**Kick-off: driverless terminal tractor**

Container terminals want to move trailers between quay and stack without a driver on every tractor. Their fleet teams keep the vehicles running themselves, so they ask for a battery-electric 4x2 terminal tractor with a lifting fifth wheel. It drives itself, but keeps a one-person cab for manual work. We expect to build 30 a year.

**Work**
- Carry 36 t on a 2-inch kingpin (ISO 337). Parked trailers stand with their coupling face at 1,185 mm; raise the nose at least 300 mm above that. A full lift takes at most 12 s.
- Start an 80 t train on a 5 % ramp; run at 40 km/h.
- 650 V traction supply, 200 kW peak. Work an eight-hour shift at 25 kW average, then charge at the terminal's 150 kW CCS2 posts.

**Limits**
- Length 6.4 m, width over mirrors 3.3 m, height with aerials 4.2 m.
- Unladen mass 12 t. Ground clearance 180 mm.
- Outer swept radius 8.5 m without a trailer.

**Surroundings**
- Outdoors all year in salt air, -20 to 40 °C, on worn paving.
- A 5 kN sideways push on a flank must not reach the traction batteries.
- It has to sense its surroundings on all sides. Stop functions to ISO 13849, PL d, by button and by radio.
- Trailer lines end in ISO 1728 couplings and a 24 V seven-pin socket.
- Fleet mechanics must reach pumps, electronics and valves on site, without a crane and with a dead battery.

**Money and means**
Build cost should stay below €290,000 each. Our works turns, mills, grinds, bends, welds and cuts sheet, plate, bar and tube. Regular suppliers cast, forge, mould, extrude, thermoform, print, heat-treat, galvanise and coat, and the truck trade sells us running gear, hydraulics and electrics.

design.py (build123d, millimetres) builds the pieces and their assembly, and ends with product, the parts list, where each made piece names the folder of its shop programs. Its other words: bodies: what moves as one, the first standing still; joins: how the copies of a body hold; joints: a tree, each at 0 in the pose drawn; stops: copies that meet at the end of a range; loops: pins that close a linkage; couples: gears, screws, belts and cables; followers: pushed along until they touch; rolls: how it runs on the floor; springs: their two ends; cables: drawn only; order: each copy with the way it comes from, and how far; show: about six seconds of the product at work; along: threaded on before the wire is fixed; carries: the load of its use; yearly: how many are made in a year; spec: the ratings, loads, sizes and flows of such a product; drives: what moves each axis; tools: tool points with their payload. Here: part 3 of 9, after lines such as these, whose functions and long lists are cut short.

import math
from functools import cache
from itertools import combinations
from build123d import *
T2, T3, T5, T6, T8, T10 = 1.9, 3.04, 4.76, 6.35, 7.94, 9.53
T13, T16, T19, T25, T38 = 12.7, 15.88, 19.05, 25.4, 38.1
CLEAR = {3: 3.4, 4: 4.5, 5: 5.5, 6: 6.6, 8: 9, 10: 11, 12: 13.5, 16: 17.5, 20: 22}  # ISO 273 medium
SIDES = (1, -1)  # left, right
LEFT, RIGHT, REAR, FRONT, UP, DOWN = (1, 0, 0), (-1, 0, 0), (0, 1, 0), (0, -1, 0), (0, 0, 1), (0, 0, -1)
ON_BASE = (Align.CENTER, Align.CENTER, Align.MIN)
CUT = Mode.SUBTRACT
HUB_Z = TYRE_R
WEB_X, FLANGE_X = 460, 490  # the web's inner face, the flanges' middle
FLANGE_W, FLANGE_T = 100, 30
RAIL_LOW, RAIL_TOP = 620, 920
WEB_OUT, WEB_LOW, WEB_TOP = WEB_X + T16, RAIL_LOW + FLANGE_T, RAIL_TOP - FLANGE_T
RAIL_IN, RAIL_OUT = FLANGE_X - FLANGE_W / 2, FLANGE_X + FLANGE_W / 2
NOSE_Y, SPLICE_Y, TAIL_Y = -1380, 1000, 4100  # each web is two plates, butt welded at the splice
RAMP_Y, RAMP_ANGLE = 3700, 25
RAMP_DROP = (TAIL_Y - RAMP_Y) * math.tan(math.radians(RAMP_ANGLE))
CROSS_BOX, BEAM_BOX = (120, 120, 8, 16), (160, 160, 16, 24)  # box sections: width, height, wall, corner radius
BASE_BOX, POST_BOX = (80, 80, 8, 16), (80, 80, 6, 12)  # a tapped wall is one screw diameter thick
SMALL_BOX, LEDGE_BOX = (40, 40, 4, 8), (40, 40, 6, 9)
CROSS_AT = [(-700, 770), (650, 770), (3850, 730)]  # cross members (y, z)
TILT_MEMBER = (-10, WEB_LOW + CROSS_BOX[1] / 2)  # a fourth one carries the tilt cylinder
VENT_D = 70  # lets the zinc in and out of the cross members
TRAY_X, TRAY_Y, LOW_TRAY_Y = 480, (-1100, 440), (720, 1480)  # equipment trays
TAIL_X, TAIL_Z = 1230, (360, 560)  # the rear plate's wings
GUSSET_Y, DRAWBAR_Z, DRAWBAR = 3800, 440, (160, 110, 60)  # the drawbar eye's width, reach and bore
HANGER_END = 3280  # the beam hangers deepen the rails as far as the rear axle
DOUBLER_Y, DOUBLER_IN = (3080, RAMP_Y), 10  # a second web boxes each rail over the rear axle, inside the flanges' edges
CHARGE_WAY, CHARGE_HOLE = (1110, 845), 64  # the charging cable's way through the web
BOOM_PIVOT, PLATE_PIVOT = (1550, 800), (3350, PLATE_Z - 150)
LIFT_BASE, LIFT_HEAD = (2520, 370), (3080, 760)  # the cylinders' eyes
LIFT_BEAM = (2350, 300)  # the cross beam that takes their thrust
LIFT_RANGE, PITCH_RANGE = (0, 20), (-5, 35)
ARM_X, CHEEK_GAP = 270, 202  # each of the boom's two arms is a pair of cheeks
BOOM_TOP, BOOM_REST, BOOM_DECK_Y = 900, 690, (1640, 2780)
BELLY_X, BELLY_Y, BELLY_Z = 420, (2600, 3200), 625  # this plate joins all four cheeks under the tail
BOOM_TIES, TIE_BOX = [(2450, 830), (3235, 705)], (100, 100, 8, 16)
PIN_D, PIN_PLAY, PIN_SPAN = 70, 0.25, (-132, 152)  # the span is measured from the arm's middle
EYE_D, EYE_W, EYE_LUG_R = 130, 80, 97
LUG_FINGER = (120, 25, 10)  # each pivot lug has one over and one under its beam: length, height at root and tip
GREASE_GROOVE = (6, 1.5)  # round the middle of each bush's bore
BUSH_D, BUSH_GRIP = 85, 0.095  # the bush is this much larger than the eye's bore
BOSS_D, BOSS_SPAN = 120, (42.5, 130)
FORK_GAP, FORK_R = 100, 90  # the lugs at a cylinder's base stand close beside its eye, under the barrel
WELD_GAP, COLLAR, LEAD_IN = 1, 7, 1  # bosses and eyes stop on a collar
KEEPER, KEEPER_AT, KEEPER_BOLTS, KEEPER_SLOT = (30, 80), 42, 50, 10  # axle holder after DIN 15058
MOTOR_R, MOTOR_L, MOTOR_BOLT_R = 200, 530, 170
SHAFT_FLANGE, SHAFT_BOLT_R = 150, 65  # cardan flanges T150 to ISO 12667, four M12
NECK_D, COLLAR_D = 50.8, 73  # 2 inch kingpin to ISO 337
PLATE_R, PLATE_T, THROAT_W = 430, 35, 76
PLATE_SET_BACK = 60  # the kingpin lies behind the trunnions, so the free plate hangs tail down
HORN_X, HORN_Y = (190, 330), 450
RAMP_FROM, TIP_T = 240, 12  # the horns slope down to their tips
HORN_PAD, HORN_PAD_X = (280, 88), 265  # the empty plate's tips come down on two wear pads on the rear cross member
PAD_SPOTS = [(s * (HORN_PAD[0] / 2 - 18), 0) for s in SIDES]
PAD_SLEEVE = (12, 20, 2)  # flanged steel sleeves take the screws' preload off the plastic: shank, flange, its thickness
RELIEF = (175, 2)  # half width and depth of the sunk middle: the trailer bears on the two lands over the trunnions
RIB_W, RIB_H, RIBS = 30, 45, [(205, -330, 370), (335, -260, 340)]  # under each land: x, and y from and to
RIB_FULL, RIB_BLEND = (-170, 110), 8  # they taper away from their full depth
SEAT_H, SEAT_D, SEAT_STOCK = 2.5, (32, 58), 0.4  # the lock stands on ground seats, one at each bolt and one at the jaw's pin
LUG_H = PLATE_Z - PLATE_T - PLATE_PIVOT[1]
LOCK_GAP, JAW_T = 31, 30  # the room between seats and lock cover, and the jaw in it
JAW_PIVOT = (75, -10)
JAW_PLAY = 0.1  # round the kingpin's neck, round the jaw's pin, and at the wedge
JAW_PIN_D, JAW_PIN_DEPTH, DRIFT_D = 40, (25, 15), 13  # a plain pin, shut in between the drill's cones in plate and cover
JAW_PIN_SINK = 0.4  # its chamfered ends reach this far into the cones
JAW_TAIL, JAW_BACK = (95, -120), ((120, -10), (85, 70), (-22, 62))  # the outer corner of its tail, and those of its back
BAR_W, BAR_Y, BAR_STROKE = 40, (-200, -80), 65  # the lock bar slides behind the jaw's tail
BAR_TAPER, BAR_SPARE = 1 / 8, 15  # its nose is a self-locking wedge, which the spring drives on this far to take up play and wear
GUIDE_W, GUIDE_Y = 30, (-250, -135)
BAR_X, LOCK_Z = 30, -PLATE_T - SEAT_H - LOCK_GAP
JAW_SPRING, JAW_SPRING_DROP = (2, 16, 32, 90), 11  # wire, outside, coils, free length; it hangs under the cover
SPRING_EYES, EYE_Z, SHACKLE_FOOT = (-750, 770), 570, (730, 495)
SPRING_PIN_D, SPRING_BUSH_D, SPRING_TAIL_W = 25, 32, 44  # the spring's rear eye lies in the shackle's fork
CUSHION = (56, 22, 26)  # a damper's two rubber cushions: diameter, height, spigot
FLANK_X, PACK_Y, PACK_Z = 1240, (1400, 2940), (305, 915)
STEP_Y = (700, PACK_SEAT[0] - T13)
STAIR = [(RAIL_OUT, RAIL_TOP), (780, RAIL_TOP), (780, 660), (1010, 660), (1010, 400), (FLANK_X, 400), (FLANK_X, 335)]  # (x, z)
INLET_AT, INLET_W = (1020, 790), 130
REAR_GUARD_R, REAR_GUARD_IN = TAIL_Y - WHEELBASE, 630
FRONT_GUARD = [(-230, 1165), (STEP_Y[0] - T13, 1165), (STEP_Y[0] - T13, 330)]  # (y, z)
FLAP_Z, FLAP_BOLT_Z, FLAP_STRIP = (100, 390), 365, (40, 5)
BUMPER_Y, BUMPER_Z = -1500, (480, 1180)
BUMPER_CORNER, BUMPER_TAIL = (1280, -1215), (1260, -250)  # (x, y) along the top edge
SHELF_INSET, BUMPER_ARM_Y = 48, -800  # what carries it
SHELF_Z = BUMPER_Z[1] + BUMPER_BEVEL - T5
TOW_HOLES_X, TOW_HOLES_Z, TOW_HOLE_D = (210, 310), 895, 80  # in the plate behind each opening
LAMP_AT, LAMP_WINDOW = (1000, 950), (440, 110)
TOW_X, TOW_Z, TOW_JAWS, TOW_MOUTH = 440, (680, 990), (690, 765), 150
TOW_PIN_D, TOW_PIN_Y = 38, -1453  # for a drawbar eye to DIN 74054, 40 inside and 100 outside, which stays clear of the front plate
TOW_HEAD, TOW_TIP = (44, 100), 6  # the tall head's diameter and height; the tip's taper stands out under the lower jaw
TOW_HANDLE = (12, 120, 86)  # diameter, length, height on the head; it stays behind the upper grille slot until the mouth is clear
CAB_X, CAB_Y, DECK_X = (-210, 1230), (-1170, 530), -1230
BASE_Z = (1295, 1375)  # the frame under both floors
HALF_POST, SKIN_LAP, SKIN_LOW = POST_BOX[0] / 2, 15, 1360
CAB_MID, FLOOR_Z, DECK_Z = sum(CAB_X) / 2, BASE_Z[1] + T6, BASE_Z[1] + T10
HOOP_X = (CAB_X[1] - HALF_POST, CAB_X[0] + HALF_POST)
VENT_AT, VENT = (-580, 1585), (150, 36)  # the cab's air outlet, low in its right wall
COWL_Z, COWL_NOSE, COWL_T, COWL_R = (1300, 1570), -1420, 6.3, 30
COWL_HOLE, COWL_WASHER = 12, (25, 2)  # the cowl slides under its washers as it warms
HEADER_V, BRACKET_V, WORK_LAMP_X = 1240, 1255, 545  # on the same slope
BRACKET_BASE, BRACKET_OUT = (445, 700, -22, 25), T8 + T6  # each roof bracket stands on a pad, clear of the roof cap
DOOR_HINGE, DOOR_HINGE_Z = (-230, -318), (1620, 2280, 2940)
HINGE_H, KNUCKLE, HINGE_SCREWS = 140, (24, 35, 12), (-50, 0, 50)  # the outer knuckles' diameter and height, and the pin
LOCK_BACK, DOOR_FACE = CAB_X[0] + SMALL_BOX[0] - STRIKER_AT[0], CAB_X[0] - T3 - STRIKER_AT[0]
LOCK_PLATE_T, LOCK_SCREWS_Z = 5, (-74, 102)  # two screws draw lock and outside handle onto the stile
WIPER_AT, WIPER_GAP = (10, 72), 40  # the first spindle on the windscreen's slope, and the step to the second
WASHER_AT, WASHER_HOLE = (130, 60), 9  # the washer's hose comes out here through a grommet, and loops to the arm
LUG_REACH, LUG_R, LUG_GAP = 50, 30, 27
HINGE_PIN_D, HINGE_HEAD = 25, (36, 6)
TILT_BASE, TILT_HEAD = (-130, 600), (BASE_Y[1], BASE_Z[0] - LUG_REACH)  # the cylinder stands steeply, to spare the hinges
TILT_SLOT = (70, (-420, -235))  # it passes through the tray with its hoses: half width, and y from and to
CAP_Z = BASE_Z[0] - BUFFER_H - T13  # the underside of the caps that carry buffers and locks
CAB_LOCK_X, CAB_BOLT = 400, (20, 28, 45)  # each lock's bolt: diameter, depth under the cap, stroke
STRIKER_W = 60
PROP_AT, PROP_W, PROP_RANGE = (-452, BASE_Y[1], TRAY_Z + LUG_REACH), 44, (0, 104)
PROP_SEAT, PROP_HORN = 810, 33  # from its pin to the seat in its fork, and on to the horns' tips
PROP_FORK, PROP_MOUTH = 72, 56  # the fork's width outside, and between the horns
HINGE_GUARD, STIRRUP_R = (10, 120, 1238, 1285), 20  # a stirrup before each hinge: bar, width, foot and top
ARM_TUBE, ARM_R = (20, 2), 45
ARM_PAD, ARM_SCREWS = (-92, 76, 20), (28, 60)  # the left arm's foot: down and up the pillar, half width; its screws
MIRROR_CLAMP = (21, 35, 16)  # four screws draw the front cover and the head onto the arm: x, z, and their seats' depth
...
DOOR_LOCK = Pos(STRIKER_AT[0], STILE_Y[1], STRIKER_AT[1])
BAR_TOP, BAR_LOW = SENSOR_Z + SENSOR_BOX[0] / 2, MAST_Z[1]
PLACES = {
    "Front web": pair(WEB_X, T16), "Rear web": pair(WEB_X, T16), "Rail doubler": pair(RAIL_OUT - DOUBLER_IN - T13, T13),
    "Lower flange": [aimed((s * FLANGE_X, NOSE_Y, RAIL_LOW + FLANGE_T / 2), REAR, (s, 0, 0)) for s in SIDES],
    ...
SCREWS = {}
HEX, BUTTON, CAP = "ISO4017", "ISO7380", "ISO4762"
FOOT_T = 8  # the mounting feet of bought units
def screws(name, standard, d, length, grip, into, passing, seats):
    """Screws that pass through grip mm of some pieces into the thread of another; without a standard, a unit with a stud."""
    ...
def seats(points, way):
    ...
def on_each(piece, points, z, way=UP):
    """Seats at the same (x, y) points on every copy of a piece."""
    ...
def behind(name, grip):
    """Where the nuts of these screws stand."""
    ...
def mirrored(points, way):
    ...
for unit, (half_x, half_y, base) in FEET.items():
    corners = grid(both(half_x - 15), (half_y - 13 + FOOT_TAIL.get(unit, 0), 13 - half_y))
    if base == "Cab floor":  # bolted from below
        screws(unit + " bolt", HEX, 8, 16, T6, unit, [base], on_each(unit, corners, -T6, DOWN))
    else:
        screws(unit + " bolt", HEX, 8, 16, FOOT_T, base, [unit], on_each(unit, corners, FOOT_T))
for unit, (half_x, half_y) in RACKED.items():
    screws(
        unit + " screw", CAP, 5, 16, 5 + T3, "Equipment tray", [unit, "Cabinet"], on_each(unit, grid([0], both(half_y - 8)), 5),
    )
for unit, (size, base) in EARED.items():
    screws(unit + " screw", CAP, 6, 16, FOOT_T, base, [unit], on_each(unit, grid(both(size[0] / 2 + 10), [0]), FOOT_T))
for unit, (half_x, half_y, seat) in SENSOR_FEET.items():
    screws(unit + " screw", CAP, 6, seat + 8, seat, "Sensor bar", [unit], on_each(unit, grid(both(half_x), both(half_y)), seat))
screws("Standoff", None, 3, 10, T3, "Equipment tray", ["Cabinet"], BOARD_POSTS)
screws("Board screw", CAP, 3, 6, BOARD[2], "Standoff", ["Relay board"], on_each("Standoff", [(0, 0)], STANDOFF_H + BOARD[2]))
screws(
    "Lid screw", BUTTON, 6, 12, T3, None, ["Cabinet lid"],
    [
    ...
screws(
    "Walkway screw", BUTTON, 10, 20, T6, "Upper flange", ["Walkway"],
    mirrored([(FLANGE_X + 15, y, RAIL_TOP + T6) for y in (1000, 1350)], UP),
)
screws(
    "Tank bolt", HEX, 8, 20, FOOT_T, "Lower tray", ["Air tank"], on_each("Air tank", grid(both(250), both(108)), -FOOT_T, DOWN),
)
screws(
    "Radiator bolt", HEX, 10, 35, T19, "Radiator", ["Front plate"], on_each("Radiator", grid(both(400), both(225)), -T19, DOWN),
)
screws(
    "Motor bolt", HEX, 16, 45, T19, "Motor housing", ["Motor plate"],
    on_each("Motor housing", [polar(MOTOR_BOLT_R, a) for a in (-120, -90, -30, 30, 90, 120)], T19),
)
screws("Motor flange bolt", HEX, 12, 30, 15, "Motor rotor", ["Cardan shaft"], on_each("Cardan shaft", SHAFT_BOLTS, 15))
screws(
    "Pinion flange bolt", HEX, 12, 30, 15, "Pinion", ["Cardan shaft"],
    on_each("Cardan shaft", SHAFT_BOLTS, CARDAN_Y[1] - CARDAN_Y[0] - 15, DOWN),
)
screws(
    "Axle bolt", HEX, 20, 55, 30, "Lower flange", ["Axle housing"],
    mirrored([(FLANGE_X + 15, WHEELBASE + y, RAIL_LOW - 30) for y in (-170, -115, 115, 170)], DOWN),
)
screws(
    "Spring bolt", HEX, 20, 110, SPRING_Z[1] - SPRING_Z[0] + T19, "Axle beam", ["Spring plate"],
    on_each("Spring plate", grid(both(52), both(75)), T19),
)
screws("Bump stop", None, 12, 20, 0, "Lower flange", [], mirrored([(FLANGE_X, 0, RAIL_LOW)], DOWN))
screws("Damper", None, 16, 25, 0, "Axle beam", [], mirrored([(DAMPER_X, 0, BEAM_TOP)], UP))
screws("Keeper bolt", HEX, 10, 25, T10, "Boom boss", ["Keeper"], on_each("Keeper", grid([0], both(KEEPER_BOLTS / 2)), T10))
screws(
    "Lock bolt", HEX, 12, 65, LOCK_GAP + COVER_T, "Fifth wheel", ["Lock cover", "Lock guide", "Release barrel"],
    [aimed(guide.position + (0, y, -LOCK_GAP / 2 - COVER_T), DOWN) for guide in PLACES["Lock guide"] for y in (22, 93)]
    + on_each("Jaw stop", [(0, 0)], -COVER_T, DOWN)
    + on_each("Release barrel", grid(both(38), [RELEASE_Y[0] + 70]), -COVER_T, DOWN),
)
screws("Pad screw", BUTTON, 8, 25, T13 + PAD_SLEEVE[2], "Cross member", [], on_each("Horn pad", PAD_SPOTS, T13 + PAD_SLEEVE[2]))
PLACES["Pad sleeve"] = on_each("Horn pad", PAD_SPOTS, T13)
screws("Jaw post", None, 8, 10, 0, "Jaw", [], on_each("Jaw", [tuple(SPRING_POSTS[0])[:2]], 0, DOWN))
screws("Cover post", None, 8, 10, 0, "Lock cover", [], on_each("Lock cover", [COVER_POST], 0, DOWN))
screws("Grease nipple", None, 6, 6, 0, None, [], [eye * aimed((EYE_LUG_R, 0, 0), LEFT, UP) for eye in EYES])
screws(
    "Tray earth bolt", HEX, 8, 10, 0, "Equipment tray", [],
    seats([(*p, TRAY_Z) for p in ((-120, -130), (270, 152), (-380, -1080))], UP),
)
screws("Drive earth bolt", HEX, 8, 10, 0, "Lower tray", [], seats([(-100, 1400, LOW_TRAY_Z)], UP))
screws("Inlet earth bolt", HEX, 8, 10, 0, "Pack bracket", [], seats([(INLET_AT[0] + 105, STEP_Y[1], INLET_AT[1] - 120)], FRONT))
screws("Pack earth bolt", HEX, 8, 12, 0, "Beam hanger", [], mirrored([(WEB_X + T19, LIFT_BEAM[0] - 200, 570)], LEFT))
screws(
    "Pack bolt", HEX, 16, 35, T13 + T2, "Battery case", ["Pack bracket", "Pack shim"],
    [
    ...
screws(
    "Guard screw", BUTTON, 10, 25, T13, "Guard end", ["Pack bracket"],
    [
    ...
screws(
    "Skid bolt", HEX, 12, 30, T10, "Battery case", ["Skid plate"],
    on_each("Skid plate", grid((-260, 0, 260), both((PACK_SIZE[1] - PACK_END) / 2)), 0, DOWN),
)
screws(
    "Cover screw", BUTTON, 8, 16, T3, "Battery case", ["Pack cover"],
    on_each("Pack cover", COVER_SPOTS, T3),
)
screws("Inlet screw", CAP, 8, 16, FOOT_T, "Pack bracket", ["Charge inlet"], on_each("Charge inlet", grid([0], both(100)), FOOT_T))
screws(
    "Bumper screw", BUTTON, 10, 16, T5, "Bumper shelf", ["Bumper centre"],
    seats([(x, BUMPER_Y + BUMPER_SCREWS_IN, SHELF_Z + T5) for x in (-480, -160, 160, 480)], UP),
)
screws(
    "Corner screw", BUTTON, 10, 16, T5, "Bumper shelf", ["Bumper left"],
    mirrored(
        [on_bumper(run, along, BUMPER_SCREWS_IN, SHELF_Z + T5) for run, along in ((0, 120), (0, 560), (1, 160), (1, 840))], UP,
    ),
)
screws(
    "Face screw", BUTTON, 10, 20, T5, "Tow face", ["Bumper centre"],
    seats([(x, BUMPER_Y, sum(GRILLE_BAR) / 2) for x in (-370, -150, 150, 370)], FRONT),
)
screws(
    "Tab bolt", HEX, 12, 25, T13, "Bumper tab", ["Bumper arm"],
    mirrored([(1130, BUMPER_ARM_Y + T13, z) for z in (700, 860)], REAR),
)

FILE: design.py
screws(
    "Lamp screw", BUTTON, 6, 16, T5, "Lamp housing", ["Bumper left"],
    on_each("Lamp housing", grid(both(170), both(LAMP_WINDOW[1] / 2 + 16)), 0),
)
screws("Bumper camera", None, 8, 16, T5, None, ["Bumper centre"], seats([(0, BUMPER_Y, 1110)], FRONT))
screws("Service socket", None, 8, 16, T5, None, ["Bumper centre"], seats([(-320, BUMPER_Y, 1060)], FRONT))
screws(
    "Front guard bolt", HEX, 8, 16, T3, "Step stringer", ["Front mudguard"],
    [guard * aimed((x, FRONT_GUARD[1][0] - T3, 780), FRONT) for guard in PLACES["Front mudguard"] for x in both(120)],
)
screws(
    "Flap bolt", HEX, 8, 25, T3 + T6 + 5, "Step stringer", ["Front mudguard", "Mud flap", "Flap strip"],
    [
        guard * aimed((x, FRONT_GUARD[1][0] - T3 - T6 - 5, FLAP_BOLT_Z), FRONT)
        for guard in PLACES["Front mudguard"] for x in both(120)
    ],
)
screws(
    "Rear guard screw", BUTTON, 6, 12, T5, "Mudguard arm", ["Rear mudguard"],
    [guard * aimed((x, *rear_guard_point(REAR_GUARD_R, 90)), (0, -1, 1)) for guard in PLACES["Rear mudguard"] for x in both(170)],
)
screws(
    "Rear guard bolt", HEX, 8, 20, T5, "Rear plate", ["Rear mudguard"],
    [guard * aimed((x, TAIL_Y - T5, 400), FRONT) for guard in PLACES["Rear mudguard"] for x in both(220)],
)
screws("Tail lamp screw", CAP, 8, 20, FOOT_T, "Rear plate", ["Tail lamp"], on_each("Tail lamp", grid(both(135), [0]), FOOT_T))
screws("Scanner screw", CAP, 8, 20, FOOT_T, "Rear plate", ["Rear scanner"], on_each("Rear scanner", grid(both(85), [0]), FOOT_T))
screws("Cab buffer", None, 12, 20, 0, "Post cap", [], on_each("Post cap", [(0, 0)], T13))
screws("Cab lock bolt", HEX, 10, 30, T13, "Cab lock", ["Post cap"], on_each("Cab lock", grid((-100, 28), both(35)), T13))
screws(
    "Mast bolt", HEX, 12, 30, T13, "Mast pad", ["Mast foot"],
    on_each("Mast foot", grid(both(MAST_PAD[0] / 2 - 20), both(MAST_PAD[1] / 2 - 25)), T13),
)
screws("Panel screw", CAP, 8, 16, FOOT_T, "Mast tie", ["Trailer panel"], on_each("Trailer panel", grid(both(190), [0]), FOOT_T))
screws("Satellite antenna", None, 8, 10, 0, "Corner camera", [], on_each("Corner camera", [(0, 0)], 60))
screws("Radio antenna", None, 6, 8, 0, "Sensor bar", [], [Pos(s * RADIO_X, MAST_Y, BAR_TOP) for s in SIDES])
screws(
    "Bar screw", BUTTON, 8, 10, 0, "Sensor bar", [],
    seats([(x, MAST_Y - SENSOR_BOX[1] / 2, SENSOR_Z) for x in BAR_SCREWS_X], FRONT),
)
screws("Whip antenna", None, 6, 8, 0, "Sensor bar", [], [Pos(s * WHIP_X, MAST_Y, BAR_TOP) for s in SIDES])
screws(
    "Cowl screw", BUTTON, 6, 16, COWL_T + COWL_WASHER[1], "Cowl ledge", [],
    seats([(x, CAB_Y[0] - T2 - SMALL_BOX[0] / 2, COWL_Z[1] + COWL_WASHER[1]) for x in range(-840, 841, 420)], UP),
)
screws(
    "Pod bolt", HEX, 8, 16, T6, "Sill", ["Pod bracket"],
    mirrored([(HOOP_X[0], y, BASE_Z[0] - T6) for y in (-1130, -1030, -930)], DOWN),
)
screws("Lidar screw", CAP, 6, 12, T3, "Corner lidar", ["Left pod"], on_each("Corner lidar", grid([0], both(30)), -T3, DOWN))
screws(
    "Bracket screw", BUTTON, 6, 25, BRACKET_OUT + T2, "Header", ["Roof bracket", "Bracket pad", "Cab front"],
    seats([ON_SCREEN((s * x, BRACKET_V, BRACKET_OUT)) for s in SIDES for x in (470, 610)], SCREEN_OUT),
)
screws(
    "Work lamp", None, 6, 8, 0, "Roof bracket", [],
    [aimed(ON_SCREEN((s * WORK_LAMP_X, BRACKET_V + 110, BRACKET_OUT)), SCREEN_OUT, LEFT) for s in SIDES],
)
screws("Vent screw", BUTTON, 6, 12, T2, "Wall vent", ["Right wall"], on_each("Wall vent", grid(both(VENT[0] / 2 + 14), [0]), 0))
screws("Arm screw", BUTTON, 6, 16, T6 + T2, "Hoop", ["Arm foot", "Left wall"], on_each("Arm foot", grid(ARM_SCREWS, [0]), T6))
screws(
    "Mirror screw", CAP, 6, 30, MIRROR_CLAMP[2], "Mirror", ["Mirror cover"],
    [head * aimed((x, -MIRROR_CLAMP[2], z), FRONT) for head in MIRRORS for x, z in grid(*map(both, MIRROR_CLAMP[:2]))],
)
screws("Post bolt", HEX, 8, 25, T13, "Deck floor", ["Post foot"], on_each("Post foot", grid((0, 160), (50, 110)), T13))
screws("Railing bolt", HEX, 8, 25, T13, "Deck floor", ["Railing foot"], on_each("Railing foot", [(45, -10), (20, -55)], T13))
screws(
    "Hinge screw", BUTTON, 6, 16, 6 + T2, "Door pillar", ["Door hinge", "Right wall"],
    [hinge * aimed((CAB_X[0] - T2 - 6 - DOOR_HINGE[0], -26, z), RIGHT) for hinge in PLACES["Door hinge"] for z in HINGE_SCREWS],
)
screws(
    "Leaf screw", BUTTON, 6, 20, 6 + T3, None, ["Door hinge leaf", "Door"],
    [hinge * aimed((CAB_X[0] - T3 - 6 - DOOR_HINGE[0], 48, z), RIGHT) for hinge in PLACES["Door hinge"] for z in HINGE_SCREWS],
)
screws(
    "Latch screw", CAP, 6, 60, LOCK_PLATE_T + LOCK_BACK - DOOR_FACE, "Door handle", ["Door lock", "Lock stile", "Door"],
    [DOOR_LOCK * aimed((LOCK_BACK + LOCK_PLATE_T, 0, z), LEFT) for z in LOCK_SCREWS_Z],
)
screws(
    "Striker screw", BUTTON, 6, 12, LOCK_PLATE_T, "Rear pillar", ["Door striker"],
    on_each("Door striker", grid([-6], both(30)), LOCK_PLATE_T),
)
screws(
    "Wiper screw", BUTTON, 6, 12, T2, "Wiper motor", ["Cab front"], on_each("Wiper motor", grid((-40, WIPER_GAP + 40), [0]), 0),
)
screws("Blind screw", BUTTON, 6, 10, 4, "Header", ["Sun blind"], on_each("Sun blind", grid(both(400), [-15]), -4, DOWN))
screws(
    "Dash bolt", HEX, 6, 10, T3, "Cab floor", ["Dashboard"],
    seats([(CAB_MID + x, DASH[0][0] - 16, FLOOR_Z + T3) for x in (-560, -200, 120, 560)], UP),
)
screws(
    "Instrument screw", CAP, 6, 16, T3, "Instrument panel", ["Dashboard"],
    on_each("Instrument panel", grid(both(180), [0]), -T3, DOWN),
)
screws("Stop box screw", CAP, 8, 16, FOOT_T, "Cab bearer", ["Stop box"], on_each("Stop box", grid((0, 50), [0]), FOOT_T))
# its tip bears on the stalk
screws("Beacon screw", HEX, 6, 16, 3, "Beacon base", [], on_each("Beacon base", [(0, ARM_TUBE[0] / 2 + 16)], -25, REAR))
PLACES["Door nut"] = behind("Leaf screw", 6 + T3)
PLACES["Bumper nut"] = behind("Bumper camera", T5) + behind("Service socket", T5)
PLACES["Cowl washer"] = [seat * Pos(0, 0, -COWL_WASHER[1]) for seat in PLACES["Cowl screw"]]
PLACES["Lid nut"] = behind("Lid screw", 2 * T3 + LID_PLAY)
ALSO_INTO = {"Frame boss": "Boom boss", "Deck bearer": "Cab bearer"}  # pieces that take the same screws as another
LAMP_WAYS = [ON_SCREEN((s * WORK_LAMP_X, BRACKET_V, BRACKET_OUT)) for s in SIDES]  # the work lamps' cables come out here
PLACES["Lamp grommet"] = seats(LAMP_WAYS, SCREEN_OUT)
PLACES["Hose grommet"] = seats([ON_SCREEN((*WASHER_AT, 0))], SCREEN_OUT)


def screw_holes(part, piece, spare=12):
    """Cuts the clearance holes and tapped holes that the screws ask of this piece, wherever a copy of it stands."""
    box, tools = part.part.bounding_box(), {}
    for name, s in SCREWS.items():
        tapped = s["into"] == ALSO_INTO.get(piece, piece) or s["into"] == piece
        if not tapped and piece not in s["passing"]:
            continue
        d, start, end = (s["d"], s["grip"], s["length"] + spare) if tapped else (CLEAR[s["d"]], 0, s["grip"])
        for place in PLACES[piece]:
            for seat in PLACES[name]:
                axis = Plane(place.inverse() * seat)
                run = [axis.origin - axis.z_dir * (start + (end - start) * k / 20) for k in range(21)]
                if any(all(a - 1 <= v <= b + 1 for a, v, b in zip(box.min, p, box.max)) for p in run):
                    tools[tuple(round(c, 1) for c in run[0])] = (
                        run[0] + axis.z_dir, -axis.z_dir, d, end - start + 1 + (not tapped),
                    )
    bored(tools.values())


# ================================================================ frame, welded and hot-dip galvanised
def vents(low, high):
    members = (*CROSS_AT, TILT_MEMBER, (BOOM_PIVOT[0] - LUG_H - BEAM_BOX[0] / 2, BOOM_PIVOT[1]))
    return discs([at for at in members if low < at[0] < high], VENT_D)


def make_front_web():
    with BuildPart() as part:
        # a way for hoses and cables
        slab(side_plane(0), T16, oblong(NOSE_Y, SPLICE_Y, WEB_LOW, WEB_TOP), vents(NOSE_Y, SPLICE_Y), discs([(-350, 770)], 90))
        screw_holes(part, "Front web")
    return part.part


def make_rear_web():
    with BuildPart() as part:
        shape = outline([
            (SPLICE_Y, WEB_LOW), (TAIL_Y, WEB_LOW), (TAIL_Y, WEB_TOP - RAMP_DROP), (RAMP_Y, WEB_TOP), (SPLICE_Y, WEB_TOP),
        ])
        pin_way = discs([BOOM_PIVOT], 140)  # the boom's pins go in through here
        slab(side_plane(0), T16, shape, vents(SPLICE_Y, TAIL_Y), pin_way, discs([CHARGE_WAY], CHARGE_HOLE))
    return part.part


def make_rail_doubler():
    with BuildPart() as part:  # stiffens the rail against the trailer's side load; the box is open at both ends, for zinc and water
        slab(side_plane(0), T13, oblong(*DOUBLER_Y, WEB_LOW, WEB_TOP))
    return part.part


def make_lower_flange():
    with BuildPart() as part:
        slab(Plane.XY, TAIL_Y - NOSE_Y, oblong(*both(-FLANGE_W / 2), *both(-FLANGE_T / 2)))
        screw_holes(part, "Lower flange")
    return part.part


def make_upper_flange():
    with BuildPart() as part:
        slab(Plane.XY, RAMP_Y - NOSE_Y, oblong(*both(-FLANGE_W / 2), *both(-FLANGE_T / 2)))
        screw_holes(part, "Upper flange", spare=20)
    return part.part


def make_ramp():
    with BuildPart() as part:  # a trailer that has sunk on its legs rides up here instead of striking the rail's end
        mitred(oblong(*both(-FLANGE_T / 2), *both(-FLANGE_W / 2)), (TAIL_Y - RAMP_Y) / cos(RAMP_ANGLE), -RAMP_ANGLE, -RAMP_ANGLE)
    return part.part


def make_cross_member():
    with BuildPart() as part:
        slab(Plane.XY, 2 * WEB_X, box_section(*CROSS_BOX))
        screw_holes(part, "Cross member")
    return part.part


def make_cross_beam():
    with BuildPart() as part:
        slab(Plane.XY, 2 * WEB_X, box_section(*BEAM_BOX))
    return part.part


def make_tilt_lug():
    face, low = TILT_MEMBER[0] - CROSS_BOX[0] / 2 - TILT_BASE[0], WEB_LOW - TILT_BASE[1]
    with BuildPart() as part:  # grips the cross member's front and underside
        shape = outline([
            (face, face + LUG_R / cos(45)), (-LUG_R * tan(67.5), -LUG_R, LUG_R), (20, -LUG_R, 40), (face + 100, low - 15),
            (face + 100, low), (face, low),
        ])
        slab(side_plane(0), T13, shape, discs([(0, 0)], HINGE_PIN_D))
    return part.part


def make_beam_hanger():
    y, z = LIFT_BEAM
    with BuildPart() as part:  # its long toe follows the bending moment, and ends where that is small
        shape = outline([
            (y - 120, z - 100, 20), (y + 260, z - 100, 300), (HANGER_END, RAIL_LOW - 12), (HANGER_END, RAIL_LOW),
            (y - 330, RAIL_LOW),
        ])
        slab(side_plane(0), T19, shape, discs([LIFT_BEAM], VENT_D), discs([LIFT_BASE], 140))  # vent, and the pins' way in
        screw_holes(part, "Beam hanger")
    return part.part


def make_motor_plate():
    half = [
        (WEB_X, LIFT_BEAM[1] - 45), (WEB_X, RAIL_LOW), (RAIL_IN - 15, RAIL_LOW), (RAIL_IN - 15, BOOM_REST - 10),
        (135, BOOM_REST - 10), (110, HUB_Z + MOTOR_R, 10),
    ]
    with BuildPart() as part:  # the lowered boom rests in its cylinders; these shoulders catch it when they are out
        slab(  # hose ways
            end_plane(0), T19, outline(half + [(-p[0], *p[1:]) for p in half[::-1]]), discs([(0, HUB_Z)], SHAFT_FLANGE + 20),
            discs([(s * 290, 520) for s in SIDES], 120),
        )
        screw_holes(part, "Motor plate")
    return part.part


def make_front_plate():
    with BuildPart() as part:
        air = [oblong(x, x + 330, z0, z1, 20) for x in (-350, 20) for z0, z1 in ((810, 915), (945, 1150))]
        slab(end_plane(0), T19, oblong(-RAIL_OUT - 20, RAIL_OUT + 20, RAIL_LOW - 20, SHELF_Z - T13), air)
        screw_holes(part, "Front plate")
    return part.part


def make_rear_plate():
    half = [
        (TAIL_X, TAIL_Z[0], 25), (TAIL_X, TAIL_Z[1], 25), (RAIL_OUT + 90, TAIL_Z[1], 40),
        (RAIL_OUT + 15, RAIL_TOP - RAMP_DROP + 2),
    ]
    with BuildPart() as part:
        slot = oblong(*both(-DRAWBAR[0] / 2 - 1), DRAWBAR_Z - 1, DRAWBAR_Z + T25 + 1)
        slab(end_plane(0), T19, outline(half + [(-p[0], *p[1:]) for p in half[::-1]]), [slot])
        screw_holes(part, "Rear plate")
        bored([((x, 1, z), FRONT, 22, 30) for x, z in ((580, 495), (-580, 495), (0, 640))])  # cable ways
    return part.part


def make_rear_gusset():
    with BuildPart() as part:  # takes the drawbar's pull up into the rail
        shape = outline([
            (GUSSET_Y, RAIL_LOW), (GUSSET_Y, RAIL_LOW - 12), (TAIL_Y - 170, 400, 40), (TAIL_Y, 400), (TAIL_Y, RAIL_LOW),
        ])
        slab(side_plane(0), T13, shape, discs([(TAIL_Y - 50, 560)], 40))  # cable way
    return part.part


def make_drawbar_plate():
    w, reach, bore = DRAWBAR
    half = [(WEB_X, -150), (WEB_X, 0), (w / 2, 0), (w / 2, T19 + reach, 70)]
    with BuildPart() as part:  # spans between the gussets; its eye comes out through the rear plate
        slab(Plane.XY, T25, outline(half + [(-p[0], *p[1:]) for p in half[::-1]]), discs([(0, T19 + reach - 65)], bore))
    return part.part


def grease_way(way):
    """From a lug's rim to its eye; the two welds close the gap between them."""
    bored([((T38 / 2, 0, way * EYE_LUG_R), (0, 0, -way), d, depth) for d, depth in ((6, 10), (5, 40))])


def make_pivot_lug():
    (reach, root, tip), r, top = LUG_FINGER, EYE_LUG_R, BEAM_BOX[1] / 2 + WELD_GAP
    half = [
        (r, r, 90), (-40, r, 60), (-LUG_H, top + root, 60), (-LUG_H - reach, top + tip, 0), (-LUG_H - reach, top, 0),
        (-LUG_H, top, BEAM_BOX[3]),
    ]
    with BuildPart() as part:  # welded to the cross beam's top and bottom, so that both walls take the pull in their planes
        slab(side_plane(0), T38, outline(half + [(y, -z, r) for y, z, r in half[::-1]]), discs([(0, 0)], EYE_D + WELD_GAP))
        grease_way(1)
    return part.part


def sleeve(bore, d, start, end, collar=None):
    """The half section of a sleeve with a lead-in at each end; one that is pushed into a plate stops on a collar."""
    r, big = d / 2, d / 2 + COLLAR * (collar is not None)
    step = [] if collar is None else [(r, collar), (big, collar)]
    outside = [(r - LEAD_IN, start), (r, start + LEAD_IN), *step, (big, end - LEAD_IN), (big - LEAD_IN, end)]
    return (
        outside + [(bore / 2 + LEAD_IN, end), (bore / 2, end - LEAD_IN), (bore / 2, start + LEAD_IN), (bore / 2 + LEAD_IN, start)]
    )


EYE = sleeve(BUSH_D, EYE_D, -EYE_W / 2, EYE_W / 2, T38 / 2)
BOOM_BOSS = sleeve(PIN_D, BOSS_D, *BOSS_SPAN, CHEEK_GAP / 2 + T19)
FRAME_BOSS = sleeve(PIN_D, BOSS_D, *BOSS_SPAN, FORK_GAP / 2 + T38)
BUSH = sleeve(PIN_D, BUSH_D + BUSH_GRIP, -EYE_W / 2, EYE_W / 2)


def make_eye():
    with BuildPart() as part:  # carries a bush
        turned(EYE)
        bored([((EYE_D, 0, 0), RIGHT, 6.6, EYE_D)])  # grease way
    return part.part


def boss(section):
    """Carries a pin, and its keeper."""
    turned(section)
    bored([((KEEPER_AT, y, BOSS_SPAN[1]), DOWN, d, depth) for y in both(KEEPER_BOLTS / 2) for d, depth in ((10, 19), (8.5, 24.4))])


def make_boom_boss():
    with BuildPart() as part:
        boss(BOOM_BOSS)
    return part.part


def make_frame_boss():
    with BuildPart() as part:
        boss(FRAME_BOSS)
    return part.part


def make_cylinder_lug():
    (y, z), back, top = LIFT_BASE, LIFT_BEAM[0] + BEAM_BOX[0] / 2, LIFT_BEAM[1] + BEAM_BOX[1] / 2
    with BuildPart() as part:  # lies on the cross beam's back and top, so that both walls take the thrust in their planes
        shape = outline([
            (back, LIFT_BEAM[1] - 56), (y + FORK_R, z - 100, 60), (y + FORK_R, z + FORK_R, FORK_R), (y - 50, z + FORK_R, 100),
            (LIFT_BEAM[0] - 30, top + 15), (LIFT_BEAM[0] - 30, top), (back, top),
        ])
        slab(side_plane(0), T38, shape, discs([LIFT_BASE], BOSS_D + WELD_GAP))
    return part.part


def make_spring_hanger():
    with BuildPart() as part:
        slab(
            side_plane(0), T13, outline([(-90, RAIL_LOW - EYE_Z), (-32, -38, 30), (32, -38, 30), (90, RAIL_LOW - EYE_Z)]),
            discs([(0, 0)], SPRING_PIN_D),
        )
    return part.part


def make_damper_bracket():
    with BuildPart() as part:
        slab(Plane.XY, T13, outline([(-105, -80), (45, -45, 25), (45, 45, 25), (-105, 80)]), discs([(0, 0)], CUSHION[2]))
    return part.part


def make_equipment_tray():
    with BuildPart() as part:
        cable_way, tilt_way = oblong(110, 400, -565, -515, 20), oblong(*both(-TILT_SLOT[0]), *TILT_SLOT[1], 20)
        slab(Plane.XY, T10, oblong(-TRAY_X, TRAY_X, *TRAY_Y, 10), [cable_way, tilt_way])
        screw_holes(part, "Equipment tray")
    return part.part


def make_lower_tray():
    with BuildPart() as part:
        slab(Plane.XY, T10, oblong(-RAIL_IN, RAIL_IN, *LOW_TRAY_Y), [oblong(-380, -310, 1170, 1270, 20)])  # air lines
        screw_holes(part, "Lower tray")
    return part.part


def tread_slots(x0, x1, y0, y1):
    return [oblong(x - 8, x + 8, y - 35, y + 35, 7) for x in range(x0, x1, 50) for y in range(y0, y1, 140)]


def make_walkway():
    with BuildPart() as part:
        half = [(395, STEP_Y[0], 10), (395, MAST_Y + 130, 10), (RAIL_OUT - 10, MAST_Y + 130, 10), (RAIL_OUT - 10, STEP_Y[1], 10)]
        slots = [oblong(x - 8, x + 8, y - 50, y + 50, 7) for x in range(-300, 301, 100) for y in (830, 1000, 1170)]
        slab(Plane.XY, T6, outline(half + [(-p[0], *p[1:]) for p in half[::-1]]), slots)  # lifts off over the inverter
        screw_holes(part, "Walkway")
    return part.part


def outrigger(tip):
    """A plate across the rail: it lies against the web between the flanges, and goes on to these points."""
    return outline([
        (RAIL_OUT + 15, WEB_LOW + 2), (WEB_OUT, WEB_LOW + 2), (WEB_OUT, WEB_TOP - 2), (RAIL_OUT + 5, WEB_TOP - 2), *tip,
    ])


def make_pack_bracket():
    with BuildPart() as part:
        slab(
            end_plane(0), T13,
            outrigger([
                (RAIL_OUT + 5, RAIL_TOP), (FLANK_X, RAIL_TOP, 10), (FLANK_X, PACK_Z[0], 10), (RAIL_OUT + 15, PACK_Z[0], 10),
            ]),
        )
        screw_holes(part, "Pack bracket", spare=2)
    return part.part


def make_pack_shim():
    with BuildPart() as part:
        shape = outline([(640, 380), (1185, 460), (1185, 900), (860, 900), (640, 440)], 15)
        slab(end_plane(0), T2, shape, [outline([(780, 490), (1110, 540), (1110, 780), (920, 780)], 20)])
        screw_holes(part, "Pack shim")
    return part.part


def make_step_stringer():
    with BuildPart() as part:
        slab(
            end_plane(0), T13,
            outrigger([(RAIL_OUT + 5, RAIL_TOP), (FLANK_X, RAIL_TOP, 10), (FLANK_X, PACK_Z[0], 10), (880, PACK_Z[0], 40)]),
        )
        screw_holes(part, "Step stringer")
    return part.part


def make_bumper_arm():
    with BuildPart() as part:
        tip = [(RAIL_OUT + 5, 1000), (1040, SHELF_Z - T13), (1165, SHELF_Z - T13), (1165, WEB_LOW + 2, 20)]
        slab(end_plane(0), T13, outrigger(tip), [oblong(680, 1020, 730, 980, 60)])
        screw_holes(part, "Bumper arm")
    return part.part


def make_stair():
    half = (STEP_Y[1] - STEP_Y[0]) / 2
    with BuildPart() as part:
        folded(
            [
                [(a[0], -half, a[1]), (b[0], -half, b[1]), (b[0], half, b[1]), (a[0], half, a[1])]
                for a, b in zip(STAIR, STAIR[1:])
            ],
            T5, 8,
        )
        for (x0, z), (x1, _) in zip(STAIR[:-1:2], STAIR[1::2]):  # drain and grip slots
            slab(level(z - T5), T5, tread_slots(int(x1) - 160, int(x1) - 40, -210, 211), mode=CUT)
        bored([((STAIR[1][0] + 1, y, INLET_AT[1]), RIGHT, CHARGE_HOLE, 8) for y in both(half - HALF_POST)])  # cable way
    return part.part


def make_cable_duct():
    with BuildPart() as part:  # keeps boots off the charging cable
        slab(Plane.XY, INLET_AT[0] - INLET_W / 2 - 2 - STAIR[1][0], box_section(*POST_BOX))
    return part.part


def make_bumper_shelf():
    def edge(inset):
        return offset(
            outline([tuple(flip(p, s))[:2] for s in SIDES for p in (SEAM[1], CORNER_TOP, TAIL_TOP + (0, 400, 0))[::s]]), -inset,
            kind=Kind.INTERSECTION, mode=Mode.PRIVATE,
        ).face()

    with BuildPart() as part:
        with BuildSketch() as plan:
            add(edge(SHELF_INSET))
            add(
                [
                    oblong(-1080, 1080, -1130, 400, 60), oblong(-RAIL_OUT, RAIL_OUT, -1290, 0, 40),
                    oblong(-1400, 1400, BUMPER_TAIL[1] - 40, 400),
                ],
                mode=CUT,
            )
        extrude(amount=T13)
        screw_holes(part, "Bumper shelf")
    return part.part


def make_lug():
    with BuildPart() as part:
        with BuildSketch():
            Circle(LUG_R)
            Rectangle(LUG_REACH, 2 * LUG_R, align=(Align.MAX, Align.CENTER))
            Circle(HINGE_PIN_D / 2, mode=CUT)
        extrude(amount=T13)
    return part.part

def make_hinge_guard():
    with BuildPart() as part:
        bent(STIRRUP, STIRRUP_R, discs([(0, 0)], HINGE_GUARD[0]))
    return part.part


def make_cab_prop():
    half, foot, seat_r = PROP_W / 2, -LUG_REACH, HINGE_PIN_D / 2 + 1
    heel = [tuple(Vector(y, foot).rotate(Axis.Z, -PROP_RANGE[1]))[:2] for y in (-45, -15)]
    horn = [
        (PROP_SEAT - 80, half, 60), (PROP_SEAT - 30, PROP_FORK / 2, 60), (PROP_SEAT + PROP_HORN, PROP_FORK / 2, 4),
        (PROP_SEAT + PROP_HORN, PROP_MOUTH / 2, 4), (PROP_SEAT - seat_r, seat_r - 4, seat_r - 1),
    ]
    with BuildPart() as part:  # lies on its foot; swung up, it leans past upright on its heel and takes the cab in its fork
        shape = outline([
            (-LUG_R - 4, -LUG_R, 25), (60, -LUG_R), (90, -half), (440, -half), (470, foot), (510, foot), (540, -half),
            *[(y, -z, r) for y, z, r in horn], *horn[::-1], (90, half), *heel,
        ])
        slab(side_plane(0), T25, shape, discs([(0, 0)], HINGE_PIN_D))
    return part.part


def make_tow_jaw():
    front, back = BUMPER_Y + T5 + T19 - TOW_PIN_Y, NOSE_Y - T19 - TOW_PIN_Y
    half = [(300, back), (300, front), (TOW_MOUTH / 2, front), (TOW_MOUTH / 2, front - T19 + 1)]
    with BuildPart() as part:  # its tongue reaches through the tow face
        slab(Plane.XY, T25, outline(half + [(-x, y) for x, y in half[::-1]]), discs([(0, 0)], TOW_PIN_D + 1))
    return part.part


def make_tow_face():
    with BuildPart() as part:  # shows through the grille
        slab(
            end_plane(0), T19, oblong(-TOW_X, TOW_X, TOW_Z[0] - 10, TOW_Z[1], 30),
            [oblong(*both(-TOW_MOUTH / 2 - 1), TOW_JAWS[0] - 1, TOW_JAWS[1] + T25 + 1)],  # the jaws, and the drawbar's eye
            [oblong(*both(-TOW_MOUTH / 2), TOW_JAWS[1] + 2 * T25, TOW_Z[1] - 25, 25)],  # for a hand
            discs([(s * x, TOW_HOLES_Z) for s in SIDES for x in TOW_HOLES_X], TOW_HOLE_D),
        )
        screw_holes(part, "Tow face")
    return part.part


TOW_SHANK = TOW_JAWS[1] + T25 - TOW_JAWS[0] + TOW_TIP
TOW_PIN = [
    (0, -TOW_SHANK), (TOW_PIN_D / 2 - 5, -TOW_SHANK), (TOW_PIN_D / 2, TOW_TIP - TOW_SHANK), (TOW_PIN_D / 2, 0),
    (TOW_HEAD[0] / 2, 0), (TOW_HEAD[0] / 2, TOW_HEAD[1] - 2), (TOW_HEAD[0] / 2 - 2, TOW_HEAD[1]), (0, TOW_HEAD[1]),
]


def make_tow_pin():
    with BuildPart() as part:
        turned(TOW_PIN)
        bored([((-40, 0, TOW_HANDLE[2]), LEFT, TOW_HANDLE[0], 80)])
    return part.part


def make_tow_handle():
    d, length, _ = TOW_HANDLE
    with BuildPart() as part:  # the ridges of its middle third bite into the hole, and are drawn as a band
        Cylinder(d / 2, length, align=ON_BASE)
        chamfer(part.edges().filter_by(GeomType.CIRCLE), LEAD_IN)
        peg((0, 0, length / 3), UP, d + 0.095, length / 3)
    return part.part


def make_cab_post():
    with BuildPart() as part:
        slab(Plane.XY, CAP_Z - RAIL_TOP, box_section(*POST_BOX))
        bored([((0, -50, 25), REAR, 14, 100)])  # drain
    return part.part


def make_post_cap():
    with BuildPart() as part:
        lock = CAB_LOCK_X - FLANGE_X
        slab(Plane.XY, T13, oblong(lock - 125, 50, -65, 65, 10), [oblong(lock - 10, lock + 10, *both(-STRIKER_W / 2 - 6), 3)])
        screw_holes(part, "Post cap")
    return part.part


def mast_plate():
    return oblong(*both(-MAST_PAD[0] / 2), *both(-MAST_PAD[1] / 2), 12)


def make_mast_pad():
    with BuildPart() as part:
        slab(Plane.XY, T19, mast_plate())
        screw_holes(part, "Mast pad")
    return part.part


def make_mudguard_arm():
    with BuildPart() as part:
        slab(Plane.XY, 1160 - WEB_OUT, box_section(*LEDGE_BOX))
        screw_holes(part, "Mudguard arm")
        bored([((0, -30, 30), REAR, 12.5, 60)])  # drain
    return part.part


# ================================================================ lift boom
def make_boom_cheek():
    (py, pz), nose = BOOM_PIVOT, 88
    points = [
        (py - nose, BOOM_TOP, 85), (py - nose, pz - nose, 85), (2100, BOOM_REST), (2400, BOOM_REST, 200),
        (BELLY_Y[0] - 40, BELLY_Z, 150), (BELLY_Y[1] + 60, BELLY_Z, 200), (PLATE_PIVOT[0] + 60, 690, 60),
        plate_stop(PITCH_RANGE[1], 130), plate_stop(PITCH_RANGE[1], 60), plate_stop(PITCH_RANGE[0], -60),
        (*plate_stop(PITCH_RANGE[0], PLATE_SET_BACK - PLATE_R - 45), 150), (BOOM_DECK_Y[1] + 20, BOOM_TOP),
    ]
    with BuildPart() as part:  # the two slopes at the tail stop the fifth wheel's pitch
        slab(
            side_plane(0), T19, outline(points), discs([BOOM_PIVOT, LIFT_HEAD, PLATE_PIVOT], BOSS_D + WELD_GAP),
            discs(BOOM_TIES, 30),
        )
        screw_holes(part, "Boom cheek")
    return part.part


def make_boom_deck():
    half = ARM_X + CHEEK_GAP / 2 + T19 / 2
    with BuildPart() as part:
        # reaches the motor's terminals
        slab(Plane.XY, T13, oblong(-half, half, *BOOM_DECK_Y, 10), [oblong(-100, 100, 1760, 2200, 60)])
    return part.part


def make_boom_belly():
    (y0, y1), inner, outer = BELLY_Y, ARM_X - CHEEK_GAP / 2 + 4, ARM_X + CHEEK_GAP / 2 - 4
    half = [
        (inner, y0), (inner, y1 - 120, 40), (outer, y1 - 120, 40), (outer, y0), (BELLY_X - 20, y0), (BELLY_X, y0 + 150),
        (BELLY_X, y1, 10), (90, y1, 10), (60, y1 - 60, 30),
    ]
    with BuildPart() as part:  # the cylinders pass through its two slots, and the axle's nose lies under its notch
        slab(Plane.XY, T16, outline(half + [(-p[0], *p[1:]) for p in half[::-1]]))
    return part.part


def make_boom_tie():
    with BuildPart() as part:
        slab(Plane.XY, 2 * (ARM_X - CHEEK_GAP / 2 - T19), box_section(*TIE_BOX))
    return part.part


def make_bush():
    with BuildPart() as part:
        turned(BUSH)
        peg((0, 0, -GREASE_GROOVE[0] / 2), UP, PIN_D + 2 * GREASE_GROOVE[1], GREASE_GROOVE[0], mode=CUT)
        bored([((BUSH_D, 0, 0), RIGHT, 6.6, BUSH_D)])  # pressed in with this hole under the grease way
    return part.part


SLOT_FLOOR, SLOT_Z, SLOT_R = KEEPER_AT - KEEPER[0] / 2 - 0.4, BOSS_SPAN[1] - 0.2, 0.762


def make_boom_pin():
    with BuildPart() as part:
        with Locations((0, 0, PIN_SPAN[0])):
            Cylinder((PIN_D - PIN_PLAY) / 2, PIN_SPAN[1] - PIN_SPAN[0], align=ON_BASE)
        chamfer(part.edges().filter_by(GeomType.CIRCLE), 3 * LEAD_IN)
        slab(end_plane(PIN_D), 2 * PIN_D, oblong(SLOT_FLOOR, PIN_D, SLOT_Z, SLOT_Z + KEEPER_SLOT, SLOT_R), mode=CUT)
    return part.part


def make_keeper():
    with BuildPart() as part:
        slab(
            Plane.XY, T10, oblong(*both(-KEEPER[0] / 2), *both(-KEEPER[1] / 2), 6),
            discs(grid([0], both(KEEPER_BOLTS / 2)), CLEAR[10]),
        )
    return part.part


# ================================================================ fifth wheel and its lock
def plate_plan():
    """The plate's outline: a horseshoe with a throat that opens to the rear."""
    r, slot = PLATE_R, THROAT_W / 2
    half = [
        (r, -r, r - 60), (r, 140, 300), (HORN_X[1], HORN_Y, 40), (HORN_X[0], HORN_Y, 40), (slot, 130, 150),
        (slot, -COLLAR_D / 2, COLLAR_D / 2),
    ]
    return half + [(-x, y, r) for x, y, r in half[::-1]]


LOCK_SPOTS = [tuple((KINGPIN.inverse() * seat).position)[:2] for seat in PLACES["Lock bolt"]]
LOCK_SEATS = [(spot, SEAT_D[0]) for spot in LOCK_SPOTS] + [(JAW_PIVOT, SEAT_D[1])]


def rib_section():
    """A rib with 3 degrees of draft, blended into the plate."""
    foot_x = RIB_W / 2 + RIB_BLEND + 1
    half = [(foot_x, 1 - PLATE_T, 0), (foot_x, -PLATE_T, 0), (RIB_W / 2, -PLATE_T, RIB_BLEND)]
    half.append((RIB_W / 2 - RIB_H * tan(3), -PLATE_T - RIB_H, 0))
    return outline(half + [(-x, z, r) for x, z, r in half[::-1]])


def fifth_wheel_casting():
    with BuildPart() as part:
        extrude(Pos(0, 0, -PLATE_T) * outline(plate_plan()), PLATE_T, taper=2)
        slab(
            side_plane(-PLATE_R), 2 * PLATE_R,
            outline([(RAMP_FROM, 0), (HORN_Y + 10, TIP_T - PLATE_T), (HORN_Y + 10, 10), (RAMP_FROM, 10)]), mode=CUT,
        )
        x, deep = RELIEF
        slab(end_plane(HORN_Y), HORN_Y + PLATE_R + 1, outline([(-x - 9, 1), (-x, -deep), (x, -deep), (x + 9, 1)]), mode=CUT)
        for radius in (240, 340):  # grease grooves
            with BuildSketch(Plane.XZ.rotated((0, 0, 130))) as groove:
                Polygon((radius - 10, 1), (radius - 5, -4), (radius + 5, -4), (radius + 10, 1), align=None)
            revolve(groove.sketch, Axis.Z, 280, mode=CUT)
        for x, y0, y1 in RIBS:
            with BuildPart(mode=Mode.PRIVATE) as rib:
                slab(end_plane(y1), y1 - y0, rib_section())
                side_view = [(y0, -PLATE_T), *[(y, -PLATE_T - RIB_H) for y in RIB_FULL], (y1, -PLATE_T)]
                slab(side_plane(-RIB_W), 2 * RIB_W, outline(side_view), mode=Mode.INTERSECT)
            add([Pos(s * x, 0, 0) * rib.part for s in SIDES])
        for spot, d in LOCK_SEATS:
            turned([(0, 0), (d / 2 + 1, 0), (d / 2, SEAT_H + SEAT_STOCK), (0, SEAT_H + SEAT_STOCK)], Axis((*spot, -PLATE_T), DOWN))
    return part.part


def jaw_pin_bore(z, way, depth):
    r = JAW_PIN_D / 2
    turned([(0, 0), (r, 0), (r, depth), (0, depth + r / tan(59))], Axis((*JAW_PIVOT, z), way), CUT)


def make_fifth_wheel():
    seat = -PLATE_T - SEAT_H
    with BuildPart() as part:  # the seats are ground into one plane
        add(fifth_wheel_casting())
        bored([((*spot, seat), DOWN, d + 4, SEAT_STOCK + 1) for spot, d in LOCK_SEATS])
        bored([((*spot, seat), UP, d, depth) for spot in LOCK_SPOTS for d, depth in ((12, 20), (10.2, 26.3))])
        bored([((*JAW_PIVOT, seat), UP, DRIFT_D, -seat)])  # for grease, and to drive the pin out
        jaw_pin_bore(seat, UP, JAW_PIN_DEPTH[0])
    return part.part


def make_trunnion_lug():
    with BuildPart() as part:
        slab(
            side_plane(0), T38, outline([(-150, LUG_H), (-75, -EYE_LUG_R, 70), (75, -EYE_LUG_R, 70), (190, LUG_H)]),
            discs([(0, 0)], EYE_D + WELD_GAP),
        )
        grease_way(-1)
    return part.part


def make_horn_pad():
    with BuildPart() as part:  # its screws stand beside the horn's track
        slab(Plane.XY, T13, oblong(*both(-HORN_PAD[0] / 2), *both(-HORN_PAD[1] / 2), 10), discs(PAD_SPOTS, PAD_SLEEVE[0] + 1))
    return part.part


def wedge_x(y):
    """The slanted face of the shut lock bar."""
    return BAR_X + BAR_W / 2 - (y - GUIDE_Y[1]) * BAR_TAPER


def jaw_outline():
    """A hook round the kingpin's neck, a finger that the kingpin pushes shut, and a tail for the lock bar."""
    neck, root, end = NECK_D / 2 + JAW_PLAY, -58, JAW_TAIL[1]
    return outline([
        (-22, neck, 3), (neck, neck, neck - 0.5), (neck, -neck, neck - 0.5), (-14, -neck, 3), (-14, -48, 8),
        (wedge_x(root) + JAW_PLAY, root, 8.5), (wedge_x(end) + JAW_PLAY, end, 4), (*JAW_TAIL, 12), (*JAW_BACK[0], 60),
        (*JAW_BACK[1], 50), (*JAW_BACK[2], 14),
    ])


def make_jaw():
    with BuildPart() as part:
        slab(Plane.XY, JAW_T, jaw_outline(), discs([JAW_PIVOT], JAW_PIN_D))
        bored([(SPRING_POSTS[0], UP, d, depth) for d, depth in ((8, 13), (6.8, 17.5))])
    return part.part


def make_jaw_spring():
    with BuildPart() as part:  # hooks at both ends; pulls the jaw open with 50 N and more
        slab(Plane.XY, JAW_SPRING_L, tube_section(JAW_SPRING[1], JAW_SPRING[0]))
    return part.part


JAW_PIN_R, JAW_PIN_L = JAW_PIN_D / 2 - JAW_PLAY, sum(JAW_PIN_DEPTH) + LOCK_GAP + 2 * JAW_PIN_SINK


def make_jaw_pin():
    with BuildPart() as part:
        Cylinder(JAW_PIN_R, JAW_PIN_L, align=ON_BASE)
        chamfer(part.edges().filter_by(GeomType.CIRCLE), LEAD_IN)
    return part.part
